**Background**

Small manufacturers pot sensors and connectors by hand from a cartridge. The fill varies and the operators handle uncured resin all day. We want a framed cartesian dispensing cell. The operator sets a part in it, and the cell doses one-part resin along a programmed path. We expect to build 12 a year, to order. It is a premium machine: steady shots and easy repair matter more than the lowest price.

**Goals**

- Cover 250 x 250 mm with 150 mm of vertical travel, and carry a 7 kg payload at the dispensing head.
- Travel level at 0.8 m/s or more, and return the tip to a point within 0.1 mm.
- Dispense up to 20 cc without a refill, at up to 69 bar. A 1 cc shot should repeat within 2 %.
- Finish a part every 30 s over two shifts, 250 days a year. Guides should last five years.

**Constraints**

- First workpiece: a brass cup with a 34 mm body and a 50 mm rim whose underside is 13 mm above its base. Its hollow is 28 mm wide and 8 mm deep. It is loaded by hand 850 to 1000 mm above the floor.
- The front stays open for loading and must protect the operator to ISO 13855. The site's own fencing closes the other sides.
- Resin arrives in 20 litre pails, and one stands with the cell.
- Everything, pail included, fits in 2.0 x 2.0 m of floor and 2.0 m of height, and weighs at most 300 kg with the pail empty.
- Supply: 230 V single phase, 16 A, at most 2 kW, and shop air at 6 bar. The workshop is indoors and dry.
- If power or air fails, the head must not drop and resin must not run.
- The metering system must not be able to burst a hose or chamber.

---

**Where the meter can live**

Two jobs pull against each other: pushing resin hard and moving the tip fast. I settle the resin first. Air pressure on a timed valve is simplest, but the shot then changes with temperature and viscosity, and 2 % is asked. A rod driven into a closed chamber displaces a known volume.

A 16 mm rod has 201 mm² of area, so 127 mm of stroke gives 25.5 cc. At 69 bar it needs 6.9 x 201 = 1.4 kN. A 25 mm rod would be shorter but needs 3.4 kN, and each rod error costs 2.4 times the volume. A 12 mm rod needs 177 mm of stroke for 20 cc.

A 2.4 N m servo on a 5 mm lead screw gives 0.9 x 2π x 2.4 / 0.005 = 2.7 kN, about twice the need. Its 8 kN peak could raise 400 bar, so its coupling slips at 2 N m. That leaves 2.3 kN, or 1.6 times the need. The chamber's end blocks also carry a relief valve at 80 bar and a burst disc at 130, both draining to the pail. At 130 bar the stainless chamber sees about 76 MPa under its O-ring groove, where 1.8 mm of wall is left.

In line, servo to inlet, this is over 1.5 m long, and the servo alone weighs 2.6 kg. It cannot ride on the head. It lies on a 90 x 180 beam across the rear, and a hose feeds a valve on the head. The price is over 2 m of hose that swells under pressure, so I put a pressure sensor at the valve.

The beam is 1700 mm long. I keep the front 770 mm between post centres and widen only the rear to 1090, so the table becomes an L. That puts the right beam legs at x = 1045 instead of 725 and cuts the overhang past them from 987 to 667 mm.

**An arm over an open front**

A gantry would be stiffer, but it needs a second guide to the right of the fixture, aligned with the first. Moving the fixture instead would change the moving mass with every workpiece. For this reach a cantilever is enough: X runs front to back at the left, Y reaches right from it, and Z hangs on Y.

At full reach, Z, head and payload put 18 kg at 435 mm from X's centreline, or 77 N m. The arm adds about 28. Across rails 67 mm apart, with two blocks each, that is 105 / 0.067 / 2 = 0.8 kN a block. With the forward overhang and thrust I estimate 1.3 kN, against blocks rated 11.4 kN. X's bed has closed cells and Y's bed is a closed tube, because both are twisted.

Belts would be cheaper, but 540 N on a 20 mm pulley takes 5.4 N m and therefore a gearbox or a larger motor. A 20 mm lead ball screw gives that force from a 1.9 N m peak motor directly, and 1 m/s at 3000 rpm. Z uses a 10 mm lead. Its 11 kg needs 108 N, and the motor gives 360 N continuously. A spring-applied brake of 0.6 N m holds it without power; the load asks for 0.17.

All three axes share motor, screw bearings, nut size and encoder. The rotor sits on the screw itself, which saves a coupling. At each end a polyurethane ring catches an overrun: X moves 29 kg, or 34 with its turning screw and rotor counted in, and brings ½ x 34 x 1² = 17 J; its ring takes 20. That is enough only with the motor's torque cut: 540 N still pushing over the ring's 15 mm would add 8 J. The ring must grow, or the drive must cut out before the carriage reaches it.

The valve needle is shut by a spring at 160 N. Resin at 69 bar lifts the 4 mm needle with 87 N at most, so it stays shut when air fails. Air on the 25 mm piston gives 263 N against 200 N of spring at full lift.

**Making twelve a year**

The frame is 45 mm slotted 6063 profile, sawn and tapped, with M12 screws into its cores and corner brackets. Slots let boxes, clips and guards go anywhere. Welded steel would need machining after welding.

The table is 15.88 mm 6061 plate, cut by laser and drilled. It weighs 49 kg. A 9.53 mm plate would save 20 kg, but the fixture dowels are pressed 10 mm deep.

Brackets and plates are laser cut or sawn, then drilled, with dowels where position matters. One dowel enters a hole and the other a slot, so their spacing can be free. Carriages and bearing blocks are milled 6061. Motor and box covers are printed ABS, since no mould pays at this number. Sheet steel makes the control box.

The axis beds, their covers and the meter's barrel are my own extrusions, six dies in all. That is my least comfortable choice at this volume, but a closed tube cannot be milled in one piece.

Rails, screws, bearings, motors, drives, light curtain, fittings and the pail pump are bought.

**Leads, assembly and service**

One trunk runs from the control box to a junction box beside X; two free conduit loops go on to boxes on the arm and behind Z. Each box holds a plug, so a motor comes off without rewiring. Resin hose, air tube and valve leads climb beside an upright and hang over a foam pad, with 300 mm of slack.

The table frame comes first, then posts, plate and beam. Meter, axes and valve are built on the bench and set in place before the top frame closes the cell. For service, the stator leaves with its housing, and the nozzle's steady is slotted to the front so a tip can be changed.

**Check against the brief**

- Travel: met, 260 mm along X, 300 along Y and 200 along Z.
- Payload of 7 kg: met by estimate. Y's miniature blocks see an estimated 2.7 kN in a quick stop, against 5.59 kN static.
- Speed: met, 1.0 m/s.
- Return within 0.1 mm: to be tested. A 14 bit encoder resolves 20 / 16384 = 0.001 mm; the arm's flexing decides. The cup also has 0.25 mm of play a side in its nest.
- Shot size and pressure: met, 25.5 cc at 69 bar.
- Repeat within 2 %: to be tested. It equals 0.1 mm of rod, and the hose will add its share.
- Cycle: 6.5 s planned for a 1.2 cc ring; whether the resin flows that fast is to be tested.
- Guide life: met by estimate. Y is weakest: (4.61 / 1.2)³ x 50 km = 2,800 km, against 2.4 million cycles x 0.6 m = 1,440 km in five years.
- Loading height: met, the cup's base sits at 912 mm.
- ISO 13855, reaching straight in: met by estimate; the stopping time is to be tested. X takes 20 ms to respond and 34 / 540 = 63 ms to stop. At 2 m/s of hand speed that asks 166 mm. With 300 mm of stroke the valve would stay only 168 mm behind the curtain, which is no real margin. X needs only 250, so a 40 mm spacer behind its front buffer stops it sooner and leaves 208 mm.
- ISO 13855, reaching under: met. The curtain starts 37 mm above the table, and a fixed panel on the front rail closes that gap. It is black, so that it doesn't mirror the beams.
- ISO 13855, reaching over: missed. The curtain ends about 280 mm below the top rail, and a second black panel closes that gap. It must also rise past the top rail, 1745 mm up, against a reach over it; how far has to be worked out.
- Size: met with the upper front panel as it is, about 1.76 m wide, 1.80 deep and 1.79 high with the pump and its 20 litre pail. That panel will stand higher; whether 2.0 m is enough for it has to be worked out.
- Mass: met. I budgeted 215 kg with the pump; the pieces add up to nearer 250, and the table is the main excess.
- Supply: not shown at rated load. The axis motors take 0.79 kW, the meter 0.75 and the controls 0.12, so about 1.9 kW with losses, or 8 A. I guessed the losses, and so near 2 kW they have to be worked out from the makers' data. Short peaks miss the limit: the axes can draw 30 A at 48 V, or 1.44 kW, which makes 2.3 with the rest, before losses. The controller must hold the meter back while the axes peak. Air for the valves is regulated to 5.5 bar.
- Power or air failure: met for the head, by Z's brake. The valve's spring shuts off the resin, but the 1.4 cc in the nozzle below the seat may still drip; to be tested.
- Overpressure: met for a slow rise. The hose is bought for 200 bar like its ends, and the burst disc opens at 130. Whether thick resin escapes fast enough through the drain hoses at full rod speed is to be tested. The meter's coupling therefore slips at 2 N m, which holds the rod to 2π x 2 / 0.005 = 2.5 kN, or 125 bar. The screw runs on a little as it slips, so the peak is to be tested too. After a slip the controller finds the rod's place again at the rear end switch.
- Cost: not costed.

The site's fence does nothing for whoever services the meter inside it. On each full refill a nut comes within 20 mm of the drive's nose, and on each full stroke the rod's coupler comes as close to the packing gland. The rod guard therefore runs from the nose to the gland block, cut clear of the nose's foot. Around them it would leave gaps of up to 50 mm at the nose and 60 at the block, so a plate screwed to each closes the guard's ends.

The upper panel's rise past the top rail is still missing from the model that follows. It keeps people from harm, so the cell can't be released without it.

design.py (build123d, millimetres) builds the pieces and their assembly, and ends with product, the parts list, where each made piece names the folder of its shop programs. Its other words: bodies: what moves as one, the first standing still; joins: how the copies of a body hold; joints: a tree, each at 0 in the pose drawn; stops: copies that meet at the end of a range; couples: gears, screws, belts and cables; springs: their two ends; cables: drawn only; order: each copy with the way it comes from, and how far; show: about six seconds of the product at work; beside: lies by the product; yearly: how many are made in a year; spec: the ratings, loads, sizes and flows of such a product; drives: what moves each axis; tools: tool points with their payload. Part 1 of 6:

FILE: design.py
"""Framed cartesian dispensing cell: a cantilever XYZ robot, a servo rod meter and a dispense valve in a slotted aluminium frame."""

import math
from collections import defaultdict
from typing import NamedTuple

from build123d import *


PX, NX, PY, NY, PZ, NZ = (1, 0, 0), (-1, 0, 0), (0, 1, 0), (0, -1, 0), (0, 0, 1), (0, 0, -1)
LOW = (Align.CENTER, Align.CENTER, Align.MIN)
BOTH = (-1, 1)

# ---------------------------------------------------------------- standards
PITCH = {3: 0.5, 4: 0.7, 5: 0.8, 6: 1, 8: 1.25, 10: 1.5, 12: 1.75}  # ISO metric coarse
CLEAR = {3: 3.4, 4: 4.5, 5: 5.5, 6: 6.6, 8: 9, 12: 13.5}  # ISO 273 medium
CAP_HEAD = {3: (5.5, 2.5), 4: (7, 3), 5: (8.5, 4), 6: (10, 5), 8: (13, 6), 12: (18, 10)}  # ISO 4762: head, key
BUTTON_HEAD = {3: (5.7, 1.65, 2), 4: (7.6, 2.2, 2.5), 6: (10.5, 3.3, 4), 8: (14, 4.4, 5)}  # ISO 7380: head, height, key
SUNK_KEY = {4: 2.5, 5: 3, 6: 4}
SUNK_HEAD = 2.24  # ISO 10642: head over thread
# Resin joints seal on the thread, and so can be aimed: taper R1/4 studs go with anaerobic sealant into Rp1/4 ports (ISO 7-1).
PIPE, PIPE_PITCH = 13.16, 1.337
PIPE_IN, PIPE_OUT, PIPE_PORT = 9, 3, 12.5  # a stud's length in its port and outside it, and the port's thread; the taper is left out
UNF, UNF_PITCH = 19.05, 1.588  # 3/4-16 UNF
FINE = 1.5  # pitch of glands and large threads
BUTTON_HOLE = 22.3  # IEC 60947-5-1
LEAD_IN = 0.5
EDGE_BREAK, SHEET_BREAK = 0.3, 0.25  # on the cut edges that a hand meets
DOWEL, DOWEL_IN, DOWEL_ROOM = 4, 6, 6.5  # ISO 2338 4 x 12: how deep it is pressed, and the hole that slips over it
# Of two dowels, one stands in a hole and the other in a slot that points at it, so both go in whatever their distance.
DOWEL_SLOT_PLAY, DOWEL_SLOT_TRAVEL = 0.03, 2  # across the slot and along it
PLATE_5, PLATE_6, PLATE_10, PLATE_13, PLATE_16, PLATE_19, PLATE_22, INCH = 4.76, 6.35, 9.53, 12.7, 15.88, 19.05, 22.225, 25.4  # stock thicknesses


class Holes(NamedTuple):
    """Like holes: where they start, the way they run, diameter and depth."""

    points: list
    along: tuple
    d: float
    depth: float
    pitch: float = 0  # tapped
    drilled: float = 0  # depth of a blind hole's drill
    flat: bool = False  # its floor is flat
    seat: tuple = None  # counterbore: diameter, depth
    sink: float = 0  # countersink diameter
    reamed: bool = False
    slotted: bool = False  # the second is a slot that points at the first


def plain(points, along, d, depth, seat=None):
    return Holes(points, along, d, depth, seat=seat)


def sunk(points, along, thread, depth):
    return Holes(points, along, CLEAR[thread], depth, sink=SUNK_HEAD * thread)


def tapped(points, along, d, depth, pitch=None, through=False, flat=0):
    pitch = pitch or PITCH[d]
    return Holes(points, along, d, depth, pitch, 0 if through else flat or round(depth + 3 * pitch, 1), bool(flat))


def reamed(points, along, d, depth, through=False):
    return Holes(points, along, d, depth, drilled=0 if through else depth + 1.5, reamed=True)


def hole_and_slot(points, along, d, depth, through=False):
    """What slips over a pair of dowels."""
    return reamed(points, along, d, depth, through)._replace(slotted=True)


def pipe_tap(point, along):
    return tapped([point], along, PIPE, PIPE_PORT, PIPE_PITCH, flat=PIPE_PORT + 2.5)


def moved(point, way, distance):
    return tuple(p + w * distance for p, w in zip(point, way))


def against(way):
    return tuple(-w for w in way)


def circle_of(radius, angles, z, centre=(0, 0)):
    return [(centre[0] + radius * math.cos(math.radians(a)), centre[1] + radius * math.sin(math.radians(a)), z) for a in angles]


def square_of(x, y, z):
    return [(i * x, j * y, z) for i in BOTH for j in BOTH]


# ---------------------------------------------------------------- frame
BAR = 45  # slotted profile 45 x 45, slot 10
HALF = BAR / 2
SLOT, LIP = 10, 4.5
CHAMBER, CHAMBER_DEEP = 20.2, 10
SLOT_FLOOR, SLOT_DEEP = 13.2, 13.5
CORE = 10.2  # tapping size for M12
VOID, SKIN, BAR_R = 8, 2.2, 3
CORE_THREAD, FOOT_THREAD = 25, 42
CORE_SEAT = (19, 14.5)
WIDTH, DEPTH, REAR_WIDTH = 770, 1200, 1090  # between the posts' centres
POST_FOOT, TOP = 40, 1745
TABLE_TOP, TABLE_T = 798, PLATE_16
TABLE_RAIL_Z = TABLE_TOP - TABLE_T - HALF
TOP_RAIL_Z = TOP - HALF
LOW_RAIL_Z = 350
LEFT_X, RIGHT_X, WING_X = BAR, WIDTH - BAR, REAR_WIDTH - BAR  # the side rails lie inboard of the posts
WING_Y, WING_EDGE = 640, 570
UPRIGHT_XS = (945, WING_X)
BEARER_YS = (450, 850)
BRACKET_LEG, BRACKET_W, BRACKET_T, BRACKET_RIB = 35, 30, 5, 3
CAP_T = 3
PAD_FROM, PAD_LENGTH, PAD_R, PAD_GRIP = 175, 770, 33, 20  # foam pad on the right top rail
FOOT_D, FOOT_H, FOOT_STUD, FOOT_BALL = 50, 28, 50, 16

BEAM_W, BEAM_H, BEAM_WALL = 180, 90, 3
BEAM_X, BEAM_LENGTH, BEAM_Z = 12, 1700, 966
BEAM_Y = DEPTH - HALF - BEAM_W / 2
BEAM_TOP = BEAM_Z + BEAM_H
BEAM_SLOTS = [(k - 1.5) * BAR for k in range(4)]
LEG_YS = (BEAM_Y + BEAM_SLOTS[0], BEAM_Y + BEAM_SLOTS[2])


def core_taps(length, start=0, end=0):
    return [tapped([(0, 0, z)], way, 12, depth, through=True) for z, way, depth in ((0, PZ, start), (length, NZ, end)) if depth]


def cross_bolts(side, *places):
    """Counterbored holes across a profile, for M12 screws into the core of another; they bear on its core, at 15 N m with threadlocker."""
    return plain([moved((0, 0, s), side, HALF) for s in places], against(side), CLEAR[12], BAR, CORE_SEAT)


# Each bar runs along z from 0: its length and holes. The side rails' +y is their underside.
POST_L, LEFT_L, RIGHT_L = TOP - POST_FOOT, DEPTH + BAR, DEPTH
CROSS_L, REAR_L = RIGHT_X - LEFT_X - BAR, WING_X - LEFT_X
WING_L, WING_CROSS_L = DEPTH - WING_Y, WING_X - RIGHT_X - BAR
LOW_L, UPRIGHT_L = REAR_WIDTH - BAR, TOP - BAR - TABLE_TOP
POST = POST_L, core_taps(POST_L, FOOT_THREAD)
LEFT_TOP_RAIL = LEFT_L, [cross_bolts(NX, HALF, DEPTH + HALF)]
LEFT_TABLE_RAIL = LEFT_L, LEFT_TOP_RAIL[1] + [cross_bolts(PY, *(y + HALF for y in LEG_YS))]
RIGHT_RAIL = RIGHT_L, core_taps(RIGHT_L, end=CORE_THREAD) + [cross_bolts(PX, HALF), cross_bolts(NX, WING_Y + HALF)]
FRONT_RAIL = CROSS_L, core_taps(CROSS_L, CORE_THREAD, CORE_THREAD)
BEARER = CROSS_L, []
REAR_RAIL = REAR_L, core_taps(REAR_L, CORE_THREAD) + [cross_bolts(PX, RIGHT_X - LEFT_X - HALF, REAR_L - HALF)]
WING_TOP_RAIL = WING_L, core_taps(WING_L, end=CORE_THREAD) + [cross_bolts(NY, HALF)]
WING_TABLE_RAIL = WING_L, core_taps(WING_L, end=CORE_THREAD) + [cross_bolts(PY, HALF, *(y - WING_Y + HALF for y in LEG_YS))]
WING_CROSS_RAIL = WING_CROSS_L, core_taps(WING_CROSS_L, CORE_THREAD) + [cross_bolts(PY, UPRIGHT_XS[0] - RIGHT_X - HALF)]
LOW_RAIL = LOW_L, []
UPRIGHT = UPRIGHT_L, core_taps(UPRIGHT_L, CORE_THREAD, CORE_THREAD)
BEAM_LEG = BEAM_Z - TABLE_TOP, core_taps(BEAM_Z - TABLE_TOP, CORE_THREAD)

# ---------------------------------------------------------------- linear axis
# In an axis x runs across, y up from the top of its bed, and z along it, from the motor's end of the base.
AXIS_W, WALL_H, WALL_T = 90, 52, 8.5
GROOVE_YS, GROOVE_W, GROOVE_DEEP = (23, 33), 4, 3
CELL_SKIN, MIDDLE_RIB, RAIL_RIB = 3.5, 8, 12  # X's bed has four cells
TUBE_SKIN, TUBE_ROOF, TUBE_PAD = 5, 2, (14, 7)  # Y's bed is one tube, with pads for its screws
# Rings of cellular polyurethane lie round the screw. The long one takes 20 J in 15 mm; X brings 17 J at full speed and load
BUFFER_D, BUFFER_BORE, BUFFER_L, SHORT_BUFFER_L = 44, 27, 25, 15
SCREW_Y, SCREW_D, SCREW_PASSAGE = 43, 16, 18
RAIL_W, RAIL_START, RAIL_SHOULDER = 15, 10, 2  # the blocks stay on their rails with the buffers squeezed
NUT_D, NUT_L, FLANGE_D, FLANGE_T, FLANGE_FLATS, NUT_PCD = 28, 36, 48, 10, 40, 38  # compact ball nut with a DIN 69051 flange
NUT_ANGLES, CARRIAGE_NUT_ANGLES = (0, 45, 135, 180, 225, 315), (0, 180)  # a carriage has wall for two of the six screws
STRIKER_D, NUT_ROOM = 52, FLANGE_T + PLATE_5  # a plate on the flange sinks the screws' heads and meets the buffer
CARRIAGE_W, CARRIAGE_TOP, WING_UNDER = 71, 60, 53.5
KEEL_W, KEEL_FOOT = 32, 24  # X's nut lies between its blocks
LOW_SEAT, LOW_SCREW_L = (6, 32), 5  # in Y and Z four block screws lie under the nut, with button heads in deeper seats
SLIDER_W, SLIDER_GAP, SLIDER_TOP = 96, 76, 79
SLIDER_HOLES = (43, 25)  # half pitches across and along
COVER_FLAT, COVER_TOP, COVER_T, COVER_R, COVER_EDGE, COVER_SCREW_X = 26, 70, 2.5, 10.5, 61.5, 12
END_W, END_FOOT, END_TOP, END_R, END_SMALL_R = 92, 1, 78, 12, 3
BEARING_BLOCK_T, BLOCK_LEDGE, TAIL_T, TAIL_LEDGE = 20, 10, 16, 8
FIXED_BEARING, TAIL_BEARING = (12, 28, 8), (10, 26, 8)  # 7001 and 6000
BEARING_LIP, LIP_BORE, TAIL_BORE_DEEP = 2, 24, 13.5
# The retainer stands clear of its block, so its screws clamp the outer rings even if the pair is 0.24 narrow
RETAINER_D, RETAINER_BORE, RETAINER_PCD, RETAINER_Z, RETAINER_GAP = 47, 23, 38, -26, 0.4
SPACER_D, SPACER_BORE, SPACER_L, JOURNAL_END = 16.5, 12.2, 2.5, -28
LOCK_NUT_D, LOCK_NUT_T = 22, 5.4
SHAFT_D, SHAFT_END, CLIP_GROOVE = 10, -64, (9.6, 1.1)  # DIN 471
MAGNET_Z, MAGNET_SEAT, CUP_D, CUP_L, CUP_STEM = -68, (6.1, 2.5), 9, 3.5, (4, 5)  # brass keeps the steel screw out of the field
KEY_Z, KEY, KEY_L, KEY_DEEP, HUB_KEYWAY = -44, 3, 16, 1.8, 1.4  # DIN 6885
HUB_END, HUB_COLLAR = -61, 28
STATOR_D, STATOR_BORE, STATOR_L, STATOR_Z, WINDING_L, STATOR_RIM = 50, 35, 22, -36, 4, 1.8
ROTOR_D, ROTOR_BORE = 33.8, 26
HOUSING_D, HOUSING_END, HOUSING_PCD = 62, -70, 56  # its screws run past the stator, so both come off as one
DIAGONALS, QUARTERS = (45, 135, 225, 315), (0, 90, 180, 270)
ENCODER_L, ENCODER_W, ENCODER_R, ENCODER_X, BOARD_T = 64, 28, 8, 28, 1.6
ENCODER_PLUGS = {"drive": (10, -7), "home": (-10, -7)}
ENCODER_HOLES = plain([(s * ENCODER_X, 0, 0) for s in BOTH], PZ, 3.2, BOARD_T)
MOTOR_COVER_L, BRAKE_COVER_L, SHELL, SHELL_CHAMFER, SHELL_BOSS = 82, 22, 2.5, 3, 9
MOTOR_END = -BEARING_BLOCK_T - MOTOR_COVER_L
AXIS_TORQUE, METER_TORQUE, RPM = (0.64, 1.9), (2, 2), 3000  # rated and peak, N m; the meter's coupling slips at 2
GROMMET_HOLE, LEAD_D, LEAD_Y = 12, 7, 64
BRAKE_D, BRAKE_L, BRAKE_PCD, BRAKE_SHAFT, BRAKE_ANGLES = 56, 14.5, 48, 6, (90, 210, 330)
PORT_X, PORT_YS, END_DOWEL_Y, SHELL_SCREW = 40.5, (14, 42), 6.5, (38.5, 28)
# A steel pin in the carriage comes 1 mm over the home switch, 5 mm before the buffer
FLAG_AT, FLAG_L, FLAG_IN, FLAG_ROOM = (-30, 41), 30, 8, 15
HOME_W, HOME_L, HOME_Y, HOME_SCREWS, HOME_LEAD = 8, 25, 13, (21, 29), (-18, 15.5)


class Guide(NamedTuple):
    """Two profile rails of size 15 with their blocks."""

    x: float  # a rail's middle
    floor: float  # its seat
    h: float
    pitch: float
    short: float  # a rail is so much shorter than its base
    thread: int
    screws: tuple  # lengths: in the rail, in the block
    hole: float
    seats: tuple  # counterbores: in the rail, in the carriage
    block_w: float
    block_l: float
    block_steel: float
    block_h: float
    block_gap: float
    block_holes: tuple  # their pitches across and along, their depth
    zs: tuple  # the blocks on a rail, from the carriage's middle


class Actuator(NamedTuple):
    """One size of the ball screw axis."""

    name: str
    stroke: float
    overrun: float  # from each end of the stroke to the buffer
    lead: float
    guide: Guide
    carriage: float
    mounts: tuple  # half their pitch across, and their places along the base
    dowels: tuple  # under the base: x, z
    bed: float = 0  # depth of the hollow bed that takes the twist
    wider: float = 0  # on each side
    load: tuple = SLIDER_HOLES
    load_at: float = 0
    tail_buffer: float = BUFFER_L
    tail_spacer: float = 0  # behind the tail's buffer

    @property
    def length(self):
        return math.ceil(BUFFER_L + self.stroke + 2 * self.overrun + self.carriage + NUT_ROOM + self.tail_buffer + self.tail_spacer)

    @property
    def rail(self):
        return self.length - self.guide.short

    def across(self, x, *ys):
        """Places on both sides, which move out with the width."""
        return [(s * (x + self.wider), y) for s in BOTH for y in ys]


# Y and Z run on four blocks each, which take the head's overhang as forces and not as moments.
MINIATURE = Guide(
    x=19, floor=10, h=10, pitch=40, short=30, thread=3, screws=(12, 8), hole=3.5, seats=((6, 4.5), (6, 29.5)),
    block_w=32, block_l=42.1, block_steel=26.7, block_h=16, block_gap=4, block_holes=(25, 20, 4.5), zs=(-21.3, 21.3),
)
HEAVY = Guide(
    x=33.5, floor=12, h=15, pitch=60, short=15, thread=4, screws=(20, 25), hole=4.5, seats=((7.5, 5.3), (7.5, 4)),
    block_w=34, block_l=61.4, block_steel=39.4, block_h=24, block_gap=4.3, block_holes=(26, 26, 6), zs=(-38, 38),
)
# X's spacer keeps the head farther behind the light curtain
WIDE = Actuator("Wide", stroke=260, overrun=5, lead=20, guide=HEAVY, carriage=140, mounts=(HEAVY.x, (73, 173, 465)), dowels=((0, 73), (0, 465)), bed=12, wider=15, load=(58, 38), load_at=-23, tail_spacer=40)
LONG = Actuator("Long", stroke=300, overrun=5, lead=20, guide=MINIATURE, carriage=85, mounts=(32, (18, 108)), dowels=((-32, 38), (32, 88)), bed=38)
SHORT = Actuator("Short", stroke=200, overrun=2.5, lead=10, guide=MINIATURE, carriage=85, mounts=(32, (100, 200)), dowels=((0, 40), (0, 200)), tail_buffer=SHORT_BUFFER_L)


def rail_holes(size):
    guide = size.guide
    count = int((size.rail - 12) // guide.pitch) + 1
    first = (size.rail - (count - 1) * guide.pitch) / 2
    return plain([(0, guide.h, first + k * guide.pitch) for k in range(count)], NY, guide.hole, guide.h, guide.seats[0])


def block_taps(guide):
    across, lengthwise, depth = guide.block_holes
    return tapped([(x, guide.block_h, z) for x, z, _ in square_of(across / 2, lengthwise / 2, 0)], NY, guide.thread, depth, through=True)


def base_holes(size):
    """X's screws end blind in its ribs, and it slips over its risers' dowels; the screws of Y and Z go through a floor or a pad, and their dowels are their own."""
    guide, (mount_x, mount_zs), dowels = size.guide, size.mounts, [(x, -size.bed, z) for x, z in size.dowels]
    floor, pad = {WIDE: (12, 12), LONG: (guide.floor - TUBE_ROOF, TUBE_SKIN + TUBE_PAD[1]), SHORT: (guide.floor, guide.floor)}[size]
    holes = {
        "rails": tapped([(s * guide.x, guide.floor, RAIL_START + p[2]) for s in BOTH for p in rail_holes(size).points], NY, guide.thread, floor, through=size != WIDE),
        "mounts": tapped([(s * mount_x, -size.bed, z) for z in mount_zs for s in BOTH], PY, 6, pad, through=size != WIDE),
        "dowels": hole_and_slot(dowels, PY, DOWEL, DOWEL_ROOM) if size == WIDE else reamed(dowels, PY, DOWEL, DOWEL_IN),
    }
    for end, z, way in (("motor", 0, PZ), ("tail", size.length, NZ)):
        holes[f"{end} end"] = tapped([(*p, z) for p in size.across(PORT_X, *PORT_YS)], way, 4, 12)
        holes[f"{end} dowels"] = reamed([(*p, z) for p in size.across(PORT_X, END_DOWEL_Y)], way, DOWEL, DOWEL_IN)
    return holes


def cover_length(size):
    return size.length + BLOCK_LEDGE + TAIL_LEDGE


def cover_holes(size):
    return {"screws": plain([(*p, z) for p in size.across(COVER_SCREW_X, COVER_TOP) for z in (BLOCK_LEDGE / 2, cover_length(size) - TAIL_LEDGE / 2)], NY, CLEAR[3], COVER_T)}


def carriage_holes(size):
    guide, end = size.guide, size.carriage / 2
    spots = [(s * guide.x + x, CARRIAGE_TOP, middle + z) for s in BOTH for middle in guide.zs for x, _, z in block_taps(guide).points]
    low = [(x, y, z) for x, y, z in spots if abs(x) < NUT_D / 2 and z > end - NUT_L]
    holes = {
        "blocks": plain([p for p in spots if p not in low], NY, CLEAR[guide.thread], CARRIAGE_TOP - guide.floor - guide.block_h, guide.seats[1]),
        "load": tapped([(x, SLIDER_TOP, size.load_at + z) for x, z, _ in square_of(*size.load, 0)], NY, 5, 12),
        "dowels": reamed([(s * size.load[0], SLIDER_TOP, size.load_at) for s in BOTH], NY, DOWEL, DOWEL_IN),
        "passage": plain([(0, SCREW_Y, end)], NZ, SCREW_PASSAGE, size.carriage),
        "nut": tapped(circle_of(NUT_PCD / 2, CARRIAGE_NUT_ANGLES, end, (0, SCREW_Y)), NZ, 5, 12),
        "flag": reamed([(*FLAG_AT, -end)], PZ, 4, FLAG_IN),
    }
    if low:
        holes["under the nut"] = holes["blocks"]._replace(points=low, seat=LOW_SEAT)
    return holes


def retainer_taps(centre=(0, 0)):
    return tapped(circle_of(RETAINER_PCD / 2, QUARTERS, -BEARING_BLOCK_T, centre), PZ, 4, 12)


def bearing_block_holes(size):
    return {
        "base": plain([(*p, -BEARING_BLOCK_T) for p in size.across(PORT_X, *PORT_YS)], PZ, CLEAR[4], BEARING_BLOCK_T, (7.5, 4.5)),
        "dowels": hole_and_slot([(*p, 0) for p in size.across(PORT_X, END_DOWEL_Y)], NZ, DOWEL, DOWEL_ROOM),
        "retainer": retainer_taps((0, SCREW_Y)),
        "housing": tapped(circle_of(HOUSING_PCD / 2, DIAGONALS, -BEARING_BLOCK_T, (0, SCREW_Y)), PZ, 3, 11),
        "shell": tapped([(*p, -BEARING_BLOCK_T) for p in size.across(*SHELL_SCREW)], PZ, 4, 10),
        "home": tapped([(FLAG_AT[0], y, 0) for y in HOME_SCREWS], NZ, 3, 9),
        "home lead": plain([(*HOME_LEAD, -BEARING_BLOCK_T)], PZ, 7, BEARING_BLOCK_T),
        "flag": Holes([(*FLAG_AT, 0)], NZ, 6, FLAG_ROOM, drilled=FLAG_ROOM),
        "cover": tapped([(*p, -BLOCK_LEDGE / 2) for p in size.across(COVER_SCREW_X, COVER_TOP - COVER_T)], NY, 3, 7),
    }


def tail_plate_holes(size):
    """Z's tail plate carries the brake and its cover."""
    holes = {
        "base": plain([(*p, TAIL_T) for p in size.across(PORT_X, *PORT_YS)], NZ, CLEAR[4], TAIL_T, (7.5, 4.5)),
        "dowels": hole_and_slot([(*p, 0) for p in size.across(PORT_X, END_DOWEL_Y)], PZ, DOWEL, DOWEL_ROOM),
        "cover": tapped([(*p, TAIL_LEDGE / 2) for p in size.across(COVER_SCREW_X, COVER_TOP - COVER_T)], NY, 3, 7),
    }
    if size == SHORT:
        holes["shaft"] = plain([(0, SCREW_Y, TAIL_T)], NZ, 12, TAIL_T - TAIL_BORE_DEEP)
        holes["brake"] = tapped(circle_of(BRAKE_PCD / 2, BRAKE_ANGLES, TAIL_T, (0, SCREW_Y)), NZ, 3, TAIL_T, through=True)
        holes["shell"] = tapped([(*p, TAIL_T) for p in size.across(*SHELL_SCREW)], NZ, 4, 10)
    return holes


NUT_HOLES = plain(circle_of(NUT_PCD / 2, NUT_ANGLES, FLANGE_T), NZ, CLEAR[5], FLANGE_T)
STRIKER_HOLES = {"screws": sunk(circle_of(NUT_PCD / 2, NUT_ANGLES, PLATE_5), NZ, 5, PLATE_5)}
HOME_HOLES = plain([(FLAG_AT[0], y, HOME_W) for y in HOME_SCREWS], NZ, 3.2, HOME_W)
BRAKE_HOLES = plain(circle_of(BRAKE_PCD / 2, BRAKE_ANGLES, 0), PZ, CLEAR[3], BRAKE_L)
RETAINER_FACE = -BEARING_BLOCK_T - RETAINER_GAP
RETAINER_HOLES = {"block": plain(circle_of(RETAINER_PCD / 2, QUARTERS, RETAINER_Z), PZ, CLEAR[4], RETAINER_FACE - RETAINER_Z)}
MOTOR_HOUSING_HOLES = {
    "block": plain(circle_of(HOUSING_PCD / 2, DIAGONALS, HOUSING_END), PZ, CLEAR[3], -BEARING_BLOCK_T - HOUSING_END),
    "encoder": tapped([(s * ENCODER_X, 0, HOUSING_END) for s in BOTH], PZ, 3, 8),
}

# ---------------------------------------------------------------- robot
X_X, X_START, RISER_H, RISER_W = 248, 790, 134, 120.65
X_Z = TABLE_TOP + RISER_H + WIDE.bed
X_AT, Y_AT, Z_AT = 163, 345, 130  # each carriage's middle along its base
X_SLIDER_Y = X_START - X_AT
Y_START, Y_BACK, Y_Z = 310, 677, 1098
Z_X, Z_START = Y_START + Y_AT, 1366
Z_PLATE_Y = Y_BACK - SLIDER_TOP
Z_BACK = Z_PLATE_Y - PLATE_13
HEAD_Y, HEAD_Z = Z_BACK - SLIDER_TOP, Z_START - Z_AT
RISER_YS, RISER_DOWEL_X = [X_START - z for _, z in WIDE.dowels], 50
RISER_STUD_L, RISER_STUD_IN = 170, 10
RISER_HOLES = {
    "studs": plain([(s * WIDE.mounts[0], 0, RISER_H) for s in BOTH], NZ, 10, RISER_H),
    "axis dowel": reamed([(0, 0, RISER_H)], NZ, DOWEL, DOWEL_IN),
    "table dowels": hole_and_slot([(s * RISER_DOWEL_X, 0, 0) for s in BOTH], PZ, DOWEL, DOWEL_ROOM),
}

ARM_X, ARM_L, ARM_FOOT, ARM_UP = 182, 250, 127, 127  # angle 5 x 5 x 1/2 in; its origin is the heel at the left end
ARM_Y, ARM_Z = Y_BACK + LONG.bed + PLATE_13, X_Z + SLIDER_TOP
BOX_W, BOX_H, BOX_WALL, BOX_CAP, BOX_LIP = 76.2, 50.8, 4.76, 6, 10  # junction boxes: tube along z, y up
X_BOX_Y, X_BOX_L, Y_BOX_X, Y_BOX_L, Y_BOX_Z, Z_BOX_L, Z_BOX_Z = 600, 195, 228, 146, 1131, 92, 1320
X_BOX_X = X_X - END_W / 2 - WIDE.wider - 1 - BOX_W / 2
X_BOX_PORTS, Y_BOX_PORTS, Z_BOX_PORT = (26, 168), (26, 122), 66
Y_BOX_SCREWS, Z_BOX_SCREWS, X_BOX_SCREWS, BOX_SCREW_Y, BOX_CAP_SCREW = (22, 124), (22, 70), (32, 62), -8, -26
CONDUIT_D, CONDUIT_THREAD, BOOT_NUT, BOOT_L, BOOT_BEND_R = 18, 25, 55, 85, 150
ARM_HOLES = {
    "slider": plain([(X_X + x - ARM_X, X_SLIDER_Y - z - ARM_Y, PLATE_13) for x, _, z in carriage_holes(WIDE)["load"].points], NZ, CLEAR[5], PLATE_13),
    "dowels": hole_and_slot([(X_X + x - ARM_X, X_SLIDER_Y - z - ARM_Y, PLATE_13) for x, _, z in carriage_holes(WIDE)["dowels"].points], NZ, DOWEL, PLATE_13, True),
    "base": sunk([(Y_START + z - ARM_X, 0, Y_Z + x - ARM_Z) for x, _, z in base_holes(LONG)["mounts"].points], NY, 6, PLATE_13),
    "base dowels": hole_and_slot([(Y_START + z - ARM_X, 0, Y_Z + x - ARM_Z) for x, z in LONG.dowels], NY, DOWEL, PLATE_13, True),
    "box": tapped([(Y_BOX_X + z - ARM_X, 0, Y_BOX_Z + BOX_SCREW_Y - ARM_Z) for z in Y_BOX_SCREWS], NY, 5, PLATE_13, through=True),
}


def box_holes(length, ports, mount):
    return {
        "ports": tapped([(0, BOX_H / 2, z) for z in ports], NY, CONDUIT_THREAD, BOX_WALL, FINE, through=True),
        "mount": mount,
        "caps": plain([(BOX_CAP_SCREW, BOX_H / 2, z) for z in (BOX_LIP / 2, length - BOX_LIP / 2)], NY, CLEAR[3], BOX_WALL),
    }


def through_box(places):
    """Screw holes in a box's front wall, with a hole for the key in its back."""
    return plain([(BOX_W / 2, BOX_SCREW_Y, z) for z in places], NX, CLEAR[5], BOX_W, (10, BOX_W - BOX_WALL))


X_BOX_HOLES = box_holes(X_BOX_L, X_BOX_PORTS, tapped([(0, -BOX_H / 2, z) for z in X_BOX_SCREWS], PY, 4, BOX_WALL, through=True))
Y_BOX_HOLES = box_holes(Y_BOX_L, Y_BOX_PORTS, through_box(Y_BOX_SCREWS))
Z_BOX_HOLES = box_holes(Z_BOX_L, [Z_BOX_PORT], through_box(Z_BOX_SCREWS))

# Flat plates lie on z = 0. Their outlines are (x0, y0, x1, y1).
PLATE_R = 3
SHELF = (X_BOX_X - X_X - 15, -12, WIDE.mounts[0] + 12, 58)  # under X's base, from its middle pair of holes
SHELF_Y = X_START - WIDE.mounts[1][1]
SHELF_HOLES = {
    "base": plain([(s * WIDE.mounts[0], 0, 0) for s in BOTH], PZ, CLEAR[6], PLATE_6),
    "box": plain([(X_BOX_X - X_X, X_BOX_Y + z - SHELF_Y, 0) for z in X_BOX_SCREWS], PZ, CLEAR[4], PLATE_6),
}
Z_PLATE = (-48, -53, 48, 248)  # from the middle of Y's slider
Z_PLATE_HOLES = {
    "slider": sunk(square_of(*SLIDER_HOLES[::-1], PLATE_13), NZ, 5, PLATE_13),
    "dowels": hole_and_slot([(0, s * SLIDER_HOLES[0], PLATE_13) for s in BOTH], NZ, DOWEL, PLATE_13, True),
    "base": plain([(x, Z_START - z - Y_Z, 0) for x, _, z in base_holes(SHORT)["mounts"].points], PZ, CLEAR[6], PLATE_13),
    "base dowels": hole_and_slot([(x, Z_START - z - Y_Z, PLATE_13) for x, z in SHORT.dowels], NZ, DOWEL, PLATE_13, True),
    "box": tapped([(z - Z_BOX_L / 2, Z_BOX_Z + BOX_SCREW_Y - Y_Z, PLATE_13) for z in Z_BOX_SCREWS], NZ, 5, PLATE_13, through=True),
}

# ---------------------------------------------------------------- dispense head
VALVE_Y, VALVE_Z = 392, 1235  # the middle of the valve's body
VALVE_W, VALVE_H = 44.45, 60
VALVE_THREAD, VALVE_NEEDLE_D, VALVE_LIFT, VALVE_BOLTS = 20, 4, 3, (16, -16)
VALVE_SEAL_D, VALVE_SEAL_L, VALVE_SEAL_Z, GUIDE_L, AIR_SEAL_Z, SEAL_WASHER_T = 10, 4, 6.5, 5, 61, 0.8
SEAL_LEAD_IN = (0.6, 30)  # width and angle, for the resin seal's lip
SEAT_TOP, SEAT_BORE, SEAT_RING, SEAT_D, SEAT_T = -19, 2.5, 1.5, 44, 14
SEAT_END = -VALVE_H / 2 - SEAT_RING - SEAT_T
CYLINDER_NOSE, CYLINDER_THREAD_Z, CYLINDER_STEP, CYLINDER_TOP, CYLINDER_D = 16, 20, 58, 150, 35
AIR_BORE, AIR_FLOOR, AIR_PORT_Z, CAP_THREAD, CAP_IN, CAP_HEAD_T = 25, 95, 100, 28, 10, 6
PISTON_Z, PISTON_L, PISTON_GROOVE, PISTON_THREAD = 104, 10, (21.5, 2.65), 3
AIR_SPOT, WEEP_Z = (11, 1), 42
# The spring gives 160 N shut and 200 N open; resin at 69 bar lifts the needle with 87 N at most, and the air with 263 N.
SPRING_D, SPRING_WIRE, SPRING_COILS, SPRING_FREE = 20, 2.5, 5, 37
AIR_BAR, STROKE_SCREW_L = 5.5, 45
SPRING_L = CYLINDER_TOP - CAP_IN - PISTON_Z - PISTON_L
NOZZLE_D, NOZZLE_END, HUB_L, TIP_Z, CANNULA_D = 12, -221, 18, 958, 1.65
NOZZLE_RING, NOZZLE_BORE, NOZZLE_THREAD = 1, 3, 9  # its copper ring, and the length of the thread at each end
NOZZLE_L = SEAT_END - NOZZLE_RING - NOZZLE_END
# The hub sits on an ISO 80369-7 Luer taper. A steel nut shrouds it and takes the 100 N with which the resin pushes it off.
HUB_FLANGE, HUB_D, TIP_NUT_D, TIP_NUT_DROP = (7.8, 6.4), 6.4, 15, 12
SWIVEL_D, SWIVEL_L, SENSOR_L = 33, 68, 55
MOUNT_L, MOUNT_H, MOUNT_FOOT = HEAD_Y - PLATE_10 - VALVE_Y - VALVE_W / 2, 76.2, -72
MOUNT_SCREW_ZS, SOLENOID_Y, SOLENOID_SCREWS = (-55, -22), 44, 20
HEAD_PLATE = (-52, -196, 52, 40)  # from the middle of Z's slider
CLAMP_Z, CLAMP_L, CLAMP_SCREWS, CLAMP_NOTCH = 1054, 100, 38, (9.8, 13.2)
STEADY_TOP, STEADY_FOOT, STEADY_W, STEADY_TIP = 1130, 968, 12.7, 6
STEADY_SLOT, STEADY_NOSE, STEADY_DOWEL_ZS = 2, 6, (1070, 1120)  # the slot is open to the front, for a change of tip
STEADY_REACH = HEAD_Y - PLATE_10 - VALVE_Y
VALVE_BODY_HOLES = {
    "seat": tapped([(0, 0, -VALVE_H / 2)], PZ, VALVE_THREAD, 12, FINE, flat=15),
    "chamber": Holes([(0, 0, -VALVE_H / 2)], PZ, 10, 34, drilled=34, flat=True),
    "cylinder": tapped([(0, 0, VALVE_H / 2)], NZ, VALVE_THREAD, 11.5, FINE, flat=14.5),
    "seals": Holes([(0, 0, VALVE_H / 2)], NZ, VALVE_SEAL_D, VALVE_H / 2 - VALVE_SEAL_Z, drilled=VALVE_H / 2 - VALVE_SEAL_Z, flat=True),
    "needle": plain([(0, 0, VALVE_H / 2)], NZ, CLEAR[VALVE_NEEDLE_D], VALVE_H / 2),
    "inlet": pipe_tap((-VALVE_W / 2, 0, 0), PX),
    "sensor": pipe_tap((VALVE_W / 2, 0, 0), NX),
    "cross": plain([(-VALVE_W / 2, 0, 0)], PX, 7, VALVE_W),
    "bolts": plain([(s * VALVE_BOLTS[0], -VALVE_W / 2, VALVE_BOLTS[1]) for s in BOTH], PY, CLEAR[5], VALVE_W),
}
SEAL_MOUTH = VALVE_H / 2 - VALVE_BODY_HOLES["cylinder"].drilled
SOLENOID_HOLES = plain([(0, s * SOLENOID_SCREWS, 0) for s in BOTH], PZ, CLEAR[3], 25)
CYLINDER_HOLES = {
    "air": tapped([(-CYLINDER_D / 2, 0, AIR_PORT_Z)], PX, 5, 6, through=True)._replace(seat=AIR_SPOT),
    "weep": plain([(0, SEAT_D / 2, WEEP_Z)], NY, 4, SEAT_D / 2 - 1),  # between the two seals; a hook spanner takes it too
}
VALVE_CAP_HOLES = {"vents": plain([(s * 10, 0, CYLINDER_TOP + CAP_HEAD_T) for s in BOTH], NZ, 3, CAP_IN + CAP_HEAD_T)}  # a pin spanner takes them too
MOUNT_HOLES = {
    "valve": tapped([(s * VALVE_BOLTS[0], 0, VALVE_BOLTS[1]) for s in BOTH], PY, 5, 13),
    "plate": tapped([(0, MOUNT_L, z) for z in MOUNT_SCREW_ZS], NY, 6, 13),
    "solenoid": tapped([(0, SOLENOID_Y + s * SOLENOID_SCREWS, MOUNT_FOOT + MOUNT_H) for s in BOTH], NZ, 3, 7),
}
HEAD_PLATE_HOLES = {
    "slider": plain(square_of(*SLIDER_HOLES, PLATE_10), NZ, CLEAR[5], PLATE_10),
    "dowels": hole_and_slot([(s * SLIDER_HOLES[0], 0, PLATE_10) for s in BOTH], NZ, DOWEL, PLATE_10, True),
    "steady": hole_and_slot([(0, z - HEAD_Z, PLATE_10) for z in STEADY_DOWEL_ZS], NZ, DOWEL, PLATE_10, True),
    "mount": sunk([(0, VALVE_Z + z - HEAD_Z, 0) for z in MOUNT_SCREW_ZS], PZ, 6, PLATE_10),
    "clamp": tapped([(s * CLAMP_SCREWS, CLAMP_Z - HEAD_Z, PLATE_10) for s in BOTH], NZ, 5, PLATE_10, through=True),
}
CLAMP_HOLES = {
    "screws": plain([(s * CLAMP_SCREWS, 0, PLATE_19) for s in BOTH], NZ, CLEAR[5], PLATE_19, (9.5, 3)),
    "set screw": tapped([(0, 0, PLATE_19)], NZ, 5, PLATE_19 - CLAMP_NOTCH[1], through=True),
}
STEADY_HOLES = {"dowels": reamed([(0, z - STEADY_FOOT, PLATE_10 / 2) for z in STEADY_DOWEL_ZS], PX, DOWEL, DOWEL_IN)}

# ---------------------------------------------------------------- meter
# Along the meter z is the product's x, y is up, and x points to the rear.
METER_STROKE, METER_OVERRUN, METER_AT, METER_LEAD = 127, 1.5, 108, 5
RESIN_BAR = 69
METER_W, METER_R = 80, 6
METER_Z = BEAM_TOP + PLATE_22 + METER_W / 2
SERVO_L, SERVO_FLANGE, SERVO_PILOT, SERVO_PCD, SERVO_SHAFT, SERVO_SHAFT_L = 120, 8, 70, 90, 19, 35  # 80 mm servo flange
BARREL_X, BARREL_W, BARREL_BORE, BARREL_BORE_R, BARREL_PORTS = 327, 78, 60, 8, 33
BELL_L, BELL_BORE, BELL_WALL, BELL_PCD = 75, 62, 8, 54  # coupling housing, its inside
BELL_X = BARREL_X - BEARING_BLOCK_T - BELL_L
COUPLING_D, COUPLING_L, COUPLING_HUB, COUPLING_SCREW, COUPLING_X, METER_SHAFT_END = 45, 60, 14, 13, 236, -55
CARRIER_L, CARRIER_W, TUBE_THREAD, TUBE_IN = 82, 50.8, 24, 15
# Eight acetal shoes guide the carrier and keep it from turning. Their heads are faced to suit the barrel, for 0.1 of play a side
SHOE_D, SHOE_T, SHOE_STEM, SHOE_SPOTS = 16, 4.5, (6, 5), ((13, 21), (-13, 70))
BARREL_L = math.ceil(2 * SHORT_BUFFER_L + NUT_ROOM + CARRIER_L + METER_STROKE + 2 * METER_OVERRUN)
METER_SCREW_L, GREASE_Z = 210, 90
NOSE_T, BUSH_D, BUSH_L = 28, 32, 25
NOSE_X = BARREL_X + BARREL_L
CARRIER_X = BARREL_X + SHORT_BUFFER_L + NUT_ROOM + METER_AT
TUBE_D, TUBE_BORE, TUBE_L = 25, 17.5, 205
TUBE_X = CARRIER_X + CARRIER_L - TUBE_IN
JAM_NUT_AF, JAM_NUT_T, PUSH_IN, PUSH_THREAD, STUD_L = 28.6, 10.7, 20, 34, 14
COUPLER_D, COUPLER_L, COUPLER_X = 26, 45, 1200
PUSH_X = TUBE_X + TUBE_L - PUSH_IN
PUSH_L = COUPLER_X - PUSH_X
ROD_D, ROD_L = 16, 195  # 127 mm displace 25.5 cc
GLAND_BLOCK_X, GLAND_BLOCK_L, END_BLOCK_X, END_BLOCK_L, CHAMBER_BLOCK_W = 1290, 50, 1600, 45, 60
GLAND_THREAD, GLAND_THREAD_L, GLAND_IN, GLAND_D, GLAND_T, SEAL_D, SEAL_L, SEAL_ROOM = 30, 14, 21, 36, 8, 24, 5, 6
CHAMBER_D, CHAMBER_BORE, CHAMBER_SEAT, CHAMBER_IN, RING_GROOVE = INCH, 19, 25, 10, (22.6, 2.15)
CHAMBER_L = END_BLOCK_X - GLAND_BLOCK_X - GLAND_BLOCK_L + 2 * CHAMBER_IN
OUTLET_Z, END_BLEED_Z, TIE_RODS, TIE_ROD_L = 33.5, 22, (21, 14), 325
METER_FOOT_W, FOOT_SCREWS = 50.8, 20
# Each foot is dowelled to its block and pinned into the same slot of the beam, which lines the chamber up with the drive
FOOT_DOWELS, FOOT_PINS, FOOT_PIN_IN = 10, 15.5, 12
METER_FOOT_XS = (BELL_X + 25, NOSE_X + NOSE_T / 2, GLAND_BLOCK_X + GLAND_BLOCK_L / 2, END_BLOCK_X + END_BLEED_Z)
# The rear switch senses the striker plate and the front one the carrier, just before the buffers
END_SWITCH_ZS, END_SWITCH_L, END_SWITCH_X = (SHORT_BUFFER_L + METER_OVERRUN, BARREL_L - SHORT_BUFFER_L - METER_OVERRUN), 25, CARRIER_W / 2 + 1.5
RELIEF_L, BURST_L, DRAIN_SPIGOT = 55, 19, 15
GUARD_X, GUARD_L, GUARD_TOP, GUARD_BACK, GUARD_SKIRT, GUARD_T, GUARD_SCREWS = NOSE_X + NOSE_T, 677, 139, 58, 38, 1.9, (100, 577)
GUARD_NOTCH, GUARD_END_SCREWS, GUARD_END_BORE = (METER_FOOT_W - NOSE_T) / 2 + 1, (22, 30), 38
TRAIN_X, PIPE_BEARER_L = 1670, 395
ELBOW_L, NIPPLE_L, CHECK_L, INLET_L, TEE_L, HAND_VALVE_L, HOSE_ELBOW_L, HOSE_TAIL_L = 20, 62, 50, 90, 45, 60, 35, 34
INLET_Y = BEAM_Y - ELBOW_L - NIPPLE_L - CHECK_L
INLET_SCREWS, SOCKET_X, SOCKET_PINS, SOCKET_H, BLEED_H = (30, 60), 197, 21, 42, 84


def foot_holes(z):
    return {
        "foot": tapped([(s * FOOT_SCREWS, -METER_W / 2, z) for s in BOTH], PY, 6, 10),
        "foot dowels": hole_and_slot([(s * FOOT_DOWELS, -METER_W / 2, z) for s in BOTH], PY, DOWEL, DOWEL_ROOM),
    }


def port(point, way, reach):
    """An Rp1/4 port and its passage."""
    return pipe_tap(point, way), plain([point], way, 6, reach)


METER_FOOT_HOLES = {
    "beam": plain([(x, 0, PLATE_22) for x in (BEAM_SLOTS[0], BEAM_SLOTS[3])], NZ, CLEAR[8], PLATE_22, (14, 8.5)),
    "load": sunk([(s * FOOT_SCREWS, 0, 0) for s in BOTH], PZ, 6, PLATE_22),
    "dowels": reamed([(s * FOOT_DOWELS, 0, PLATE_22) for s in BOTH], NZ, DOWEL, DOWEL_IN),
    "pins": reamed([(BEAM_SLOTS[1], s * FOOT_PINS, 0) for s in BOTH], PZ, SLOT, FOOT_PIN_IN),
}
SERVO_HOLES = plain(circle_of(SERVO_PCD / 2, DIAGONALS, 0), NZ, CLEAR[6], SERVO_FLANGE)
SOCKET_HOLES = plain([(0, 0, 5)], NZ, CLEAR[6], 5)
BELL_HOLES = {
    "motor": tapped(circle_of(SERVO_PCD / 2, DIAGONALS, 0), PZ, 6, 14),
    "plate": plain(circle_of(BELL_PCD / 2, DIAGONALS, BELL_L), NZ, CLEAR[4], BELL_WALL),
    **foot_holes(METER_FOOT_XS[0] - BELL_X),
    "key": plain([(METER_W / 2, COUPLING_SCREW, COUPLING_X - BELL_X + z) for z in (COUPLING_HUB / 2, COUPLING_L - COUPLING_HUB / 2)], NX, 8, METER_W / 4),  # to the clamp screws
}
THRUST_PLATE_HOLES = {
    "barrel": plain(square_of(BARREL_PORTS, BARREL_PORTS, -BEARING_BLOCK_T), PZ, CLEAR[5], BEARING_BLOCK_T, (9.5, 5.5)),
    "bell": tapped(circle_of(BELL_PCD / 2, DIAGONALS, -BEARING_BLOCK_T), PZ, 4, 12),
    "retainer": retainer_taps(),
}
BARREL_HOLES = {
    "rear": tapped(square_of(BARREL_PORTS, BARREL_PORTS, 0), PZ, 5, 13),
    "front": tapped(square_of(BARREL_PORTS, BARREL_PORTS, BARREL_L), NZ, 5, 13),
    "switches": tapped([(BARREL_W / 2, 0, z) for z in END_SWITCH_ZS], NX, 5, (BARREL_W - BARREL_BORE) / 2, 0.5, through=True),
    "grease": tapped([(BARREL_W / 2, 0, GREASE_Z)], NX, 6, (BARREL_W - BARREL_BORE) / 2, through=True),  # plugged; a grease gun's needle reaches the screw
}
CARRIER_HOLES = {
    "passage": plain([(0, 0, 0)], PZ, SCREW_PASSAGE, CARRIER_L),
    "nut": tapped(circle_of(NUT_PCD / 2, NUT_ANGLES, 0), PZ, 5, 12),
    "tube": tapped([(0, 0, CARRIER_L)], NZ, TUBE_THREAD, TUBE_IN + 1, FINE, flat=TUBE_IN + 5),
}
SHOE_HOLES = [reamed([moved((-out[1] * side, out[0] * side, z), out, CARRIER_W / 2) for side, z in SHOE_SPOTS], against(out), SHOE_STEM[0], SHOE_STEM[1] + 0.5) for out in (PX, PY, NX, NY)]
NOSE_HOLES = {
    "barrel": plain(square_of(BARREL_PORTS, BARREL_PORTS, NOSE_T), NZ, CLEAR[5], NOSE_T, (9.5, 8.5)),
    **foot_holes(NOSE_T / 2),
    "guard": tapped([(s * GUARD_END_SCREWS[0], GUARD_END_SCREWS[1], NOSE_T) for s in BOTH], NZ, 4, 8),
}
GLAND_BLOCK_HOLES = {
    "gland": tapped([(0, 0, 0)], PZ, GLAND_THREAD, GLAND_THREAD_L + 1, FINE, flat=GLAND_THREAD_L + 4),
    "throat": plain([(0, 0, 0)], PZ, 16.5, GLAND_BLOCK_L),
    "room": Holes([(0, 0, GLAND_BLOCK_L)], NZ, CHAMBER_BORE, 21, drilled=21, flat=True),
    "ties": tapped(square_of(*TIE_RODS, GLAND_BLOCK_L), NZ, 6, 14),
    **foot_holes(GLAND_BLOCK_L / 2),
    "guard": tapped([(s * GUARD_END_SCREWS[0], GUARD_END_SCREWS[1], 0) for s in BOTH], PZ, 4, 8),
}
GLAND_BLOCK_HOLES["outlet"], GLAND_BLOCK_HOLES["outlet way"] = port((-CHAMBER_BLOCK_W / 2, 0, OUTLET_Z), PX, CHAMBER_BLOCK_W / 2)
GLAND_BLOCK_HOLES["burst"], GLAND_BLOCK_HOLES["burst way"] = port((CHAMBER_BLOCK_W / 2, 0, OUTLET_Z), NX, CHAMBER_BLOCK_W / 2)
GLAND_BLOCK_HOLES["bleed"], GLAND_BLOCK_HOLES["bleed way"] = port((0, METER_W / 2, OUTLET_Z), NY, METER_W / 2)
END_BLOCK_HOLES = {
    "room": Holes([(0, 0, 0)], PZ, CHAMBER_BORE, 28, drilled=28, flat=True),
    "ties": plain(square_of(*TIE_RODS, END_BLOCK_L), NZ, CLEAR[6], END_BLOCK_L),
    **foot_holes(END_BLEED_Z),
}
END_BLOCK_HOLES["inlet"], END_BLOCK_HOLES["inlet way"] = port((0, 0, END_BLOCK_L), NZ, END_BLOCK_L / 2)
END_BLOCK_HOLES["bleed"], END_BLOCK_HOLES["bleed way"] = port((0, METER_W / 2, END_BLEED_Z), NY, METER_W / 2)
END_BLOCK_HOLES["relief"], END_BLOCK_HOLES["relief way"] = port((CHAMBER_BLOCK_W / 2, 0, END_BLEED_Z), NX, CHAMBER_BLOCK_W / 2)
GLAND_HOLES = {"spanner": Holes([(s * 13, 0, -GLAND_T) for s in BOTH], PZ, 4, 5, drilled=5)}
PUSH_HOLES = {"tommy": plain([(0, UNF / 2, PUSH_L - 15)], NY, 6, UNF)}
ROD_HOLES = {"tommy": plain([(0, ROD_D / 2, 5)], NY, 4, ROD_D)}
PIPE_BEARER_HOLES = {  # from the beam's rear edge
    "beam": plain([(0, y - BEAM_W / 2, PLATE_19) for y in (BEAM_SLOTS[0], BEAM_SLOTS[3])], NZ, CLEAR[8], PLATE_19),
    "valve": plain([(0, INLET_Y - y - BEAM_Y - BEAM_W / 2, 0) for y in INLET_SCREWS], PZ, CLEAR[5], PLATE_19),
}

# ---------------------------------------------------------------- fixture and table
FIXTURE_X, FIXTURE_Y, FIXTURE_W, FIXTURE_D, SPACER_H = 480, 222, 290, 288, 22
FIXTURE_SCREWS = (122, 124)
FIXTURE_DOWELS, FIXTURE_DOWEL, SPACER_STUD = ((-122, -104), (122, 104)), (6, 45, 10), 10  # diameter, length, depth in the table
CHEEK_X, CHEEK_Y, CHEEK_L, CHEEK_H, CHEEK_NOSE, STRIP_T = 113, -37, 135, 86, 14, 7.94
CHEEK_SCREWS, STRIP_SCREWS = (25, 110), (34, 115)
NEST_AT, NEST_BASE, NEST_BODY, NEST_H, NEST_FLANGE, NEST_SCREWS = (8, 26), (150, 104, 8), (84, 60), 88, (118, 60, 10), (62, 38)
WORK_X, WORK_D, WORK_H, WORK_RIM, WORK_SEAT = 30, 34, 32, 50, 12
WORK_HOLLOW, NEST_LEAD_IN = (28, 8), (3, 20)  # the hollow's diameter and depth; the lead-in's depth and angle
WIPER_AT, WIPER_POST_H, WIPER_L = (28, 123), 90, 300
STOP_BLOCK_AT, STOP_BLOCK_H, KNOB_Y = (133, -52), 36, -42
DATUM_AT, DATUM_L, DATUM_SCREWS = (172, 343), 85, 28

FIXTURE_HOLES = {
    "table": plain(square_of(*FIXTURE_SCREWS, PLATE_16), NZ, CLEAR[6], PLATE_16),
    "cheeks": sunk([(s * CHEEK_X, CHEEK_Y + y, 0) for s in BOTH for y in CHEEK_SCREWS], PZ, 5, PLATE_16),
    "posts": sunk([(*WIPER_AT, 0), (*STOP_BLOCK_AT, 0)], PZ, 6, PLATE_16),
    "nest": tapped([(NEST_AT[0] + x, NEST_AT[1] + y, PLATE_16) for x, y, _ in square_of(*NEST_SCREWS, 0)], NZ, 5, PLATE_16, through=True),
    "table dowels": hole_and_slot([(*p, PLATE_16) for p in FIXTURE_DOWELS], NZ, FIXTURE_DOWEL[0], PLATE_16, True),
    "nest dowels": reamed([(NEST_AT[0] + s * NEST_SCREWS[0], NEST_AT[1], PLATE_16) for s in BOTH], NZ, DOWEL, DOWEL_IN),
    "knob": tapped([(-FIXTURE_W / 2, KNOB_Y, PLATE_16 / 2)], PX, 6, 14),
}
NEST_HOLES = {
    "screws": plain(square_of(*NEST_SCREWS, 0), PZ, CLEAR[5], NEST_BASE[2]),
    "dowels": plain([(s * NEST_SCREWS[0], 0, 0) for s in BOTH], PZ, DOWEL + 0.2, NEST_BASE[2])._replace(slotted=True),
}
CHEEK_HOLES = {
    "plate": tapped([(x, 0, PLATE_13 / 2) for x in CHEEK_SCREWS], PY, 5, 12),
    "strip": tapped([(x, CHEEK_H - STRIP_T, PLATE_13 / 2) for x in STRIP_SCREWS], NY, 4, 10),
}
STRIP_HOLES = {"screws": sunk([(x, 0, STRIP_T) for x in STRIP_SCREWS], NZ, 4, STRIP_T)}
WIPER_POST_HOLES = {"foot": tapped([(0, 0, 0)], PZ, 6, 12), "top": tapped([(0, 0, WIPER_POST_H)], NZ, 6, 13)}
WIPER_HOLES = {"screw": sunk([(0, 0, PLATE_10)], NZ, 6, PLATE_10)}
STOP_BLOCK_HOLES = {"foot": tapped([(0, 0, 0)], PZ, 6, 12)}
DATUM_HOLES = {"screws": sunk([(0, s * DATUM_SCREWS, PLATE_10) for s in BOTH], NZ, 5, PLATE_10)}

POST_GAP = 0.5
TABLE_OUTLINE = [
    (HALF, -HALF), (WIDTH - HALF - POST_GAP, -HALF), (WIDTH - HALF - POST_GAP, HALF + POST_GAP), (WIDTH + HALF, HALF + POST_GAP),
    (WIDTH + HALF, WING_EDGE), (REAR_WIDTH + HALF, WING_EDGE), (REAR_WIDTH + HALF, DEPTH - HALF - POST_GAP),
    (REAR_WIDTH - HALF - POST_GAP, DEPTH - HALF - POST_GAP), (REAR_WIDTH - HALF - POST_GAP, DEPTH), (HALF, DEPTH),
]
STANDING = [(x, y) for x in (LEFT_X, WING_X) for y in LEG_YS] + [(x, WING_Y) for x in UPRIGHT_XS]
GUSSETS = [(LEFT_X + HALF, LEG_YS[0]), (UPRIGHT_XS[0] + HALF, WING_Y)]
TABLE_R, TABLE_SMALL_R = 5, 2
TABLE_PORT, TABLE_PORT_D, TABLE_EARTH = (UPRIGHT_XS[0], 700), 25, (850, 1107.5)
TABLE_HOLES = {
    "rails": sunk([(x, y, TABLE_T) for x in (LEFT_X, RIGHT_X) for y in (130, 520, 910)] + [(WING_X, 910, TABLE_T)], NZ, 6, TABLE_T),
    "standing": plain([(*p, TABLE_T) for p in STANDING], NZ, CLEAR[12], TABLE_T),
    "gussets": tapped([(x + HALF, y, TABLE_T) for x, y in GUSSETS], NZ, 8, TABLE_T, through=True),
    "risers": plain([(X_X + s * WIDE.mounts[0], y, 0) for y in RISER_YS for s in BOTH], PZ, CLEAR[6], TABLE_T),
    "riser dowels": reamed([(X_X + s * RISER_DOWEL_X, y, TABLE_T) for y in RISER_YS for s in BOTH], NZ, DOWEL, DOWEL_IN),
    "fixture dowels": reamed([(FIXTURE_X + x, FIXTURE_Y + y, TABLE_T) for x, y in FIXTURE_DOWELS], NZ, FIXTURE_DOWEL[0], FIXTURE_DOWEL[2]),
    "leads": plain([(*TABLE_PORT, TABLE_T)], NZ, TABLE_PORT_D, TABLE_T),
    "earth": tapped([(*TABLE_EARTH, 0)], PZ, 4, 10),
    "fixture": tapped([(FIXTURE_X + x, FIXTURE_Y + y, TABLE_T) for x, y, _ in square_of(*FIXTURE_SCREWS, 0)], NZ, 6, TABLE_T, through=True),
    "datum": tapped([(DATUM_AT[0], DATUM_AT[1] + s * DATUM_SCREWS, TABLE_T) for s in BOTH], NZ, 5, TABLE_T, through=True),
}

# ---------------------------------------------------------------- controls
# In the boxes z points to the front and y is up, from the middle of the back.
CABINET_X, CABINET_Z, CABINET_W, CABINET_H, CABINET_D, CABINET_T = 400, 548, 590, 455, 223, 1.52
LID_D, LID_GAP, LID_SCREW_Y, LID_SCREW_Z = 22, 0.4, 170, 9
CABINET_SCREWS = [(s * 250, z - CABINET_Z) for s in BOTH for z in (TABLE_RAIL_Z, LOW_RAIL_Z)]
DIN_X, DIN_YS, DIN_L, DIN_SCREWS = -15, (115, -70), 424, 205  # TS 35 x 7.5
IO_AT, IO_W, IO_H, IO_R, IO_SCREWS, IO_TERMINALS, STANDOFF_H = (243, -70), 66, 100, 2, (28, 45), (21, -21), 8
MAINS_AT, ISOLATOR_AT, ENTRY_YS, ENTRY_Z, EARTH_AT = (30, 117), (-37, 112), {-1: -140, 1: 150}, 110, (-260, 170)  # y and z on the side walls
ENTRY_L, ENTRY_W, ENTRY_T, ENTRY_CUT, ENTRY_SCREWS = 124, 36, 10, (94, 22), 54
ENTRY_LEADS = {  # in the left and the right wall: place, diameter
    -1: {"trunk": (34, 16), "stop": (14, 6), "receiver": (2, 6), "meter power": (-14, 9), "meter signals": (-30, 7)},
    1: {"operator": (34, 16), "sender": (16, 6), "valve": (5, 5), "pressure": (-6, 5), "inlet": (-17, 5), "dump": (-28, 5), "earth": (-39, 4)},
}
# On the rails, from the left: width, height, depth
DIN_ROWS = (
    {"Breaker": (36, 85, 72), "Mains filter": (45, 90, 60), "Drive supply": (125, 125, 128), "Control supply": (40, 125, 113), "Contactor": (45, 77, 86), "Safety relay": (45, 100, 114)},
    {"Terminal row": (92, 56, 48), "Fuse row": (31, 72, 57), "Meter drive": (55, 150, 150), "Axis drive": (30, 130, 100), "Motion controller": (110, 100, 75)},
)
DIN_COPIES, DIN_GAP, TERMINAL_PITCH, TERMINAL_STEP = {"Contactor": 2, "Axis drive": 3}, 7, 7.5, 18
BOX_SHELL, BOX_LID, BOX_GLAND_Z = 3, 15, 22
LEGEND_D, LEGEND_T, COLLAR_H, BUTTON_NUT_T, KEY_STEM = 60, 1, 8, 6, 14
STOP_BOX, STOP_BOX_AT, STOP_SCREWS, STOP_GLAND_X = (94, 94, 57), (12, 1502), 28, -20
OPERATOR_BOX, OPERATOR_BOX_AT, OPERATOR_SCREWS, OPERATOR_GLAND_X = (88, 170, 60), (791, 1513), 50, 0
TWIN_Y, RESET_Y, ROCKER_Y = 47, -7, -56
CURTAIN_W, CURTAIN_Z, CURTAIN_L, CURTAIN_END = 30, 835, 582, 8
CURTAIN_XS, CURTAIN_BRACKET_ZS = (27, 745), ((905, 1278), (919, 1339))
HOLDER_T, HOLDER_H, HOLDER_LEGS, HOLDER_SLOT, HOLDER_SCREWS = 1.9, 40, (36, 18), (12, 25.5), (11, 10)
CURTAIN_Y = -HOLDER_SLOT[1] - CURTAIN_W / 2
# Clips for the 16 mm trunk and conduit: how far the cable lies from the slot and off the face, and where they sit
TRUNK_CLIP, TRUNK_CLIP_YS = (25, 10), (480, 760)
CONDUIT_CLIP, CONDUIT_CLIP_ZS = (OPERATOR_BOX_AT[0] + OPERATOR_GLAND_X - WIDTH, BOX_GLAND_Z), (820, 1180)
CLIP_BORE, CLIP_W, CLIP_T = 16.6, 12, 1.5
TRUNK_D = ENTRY_LEADS[-1]["trunk"][1]
TIE_W, TIE_T, TIE_HEAD = 3.6, 1, 5
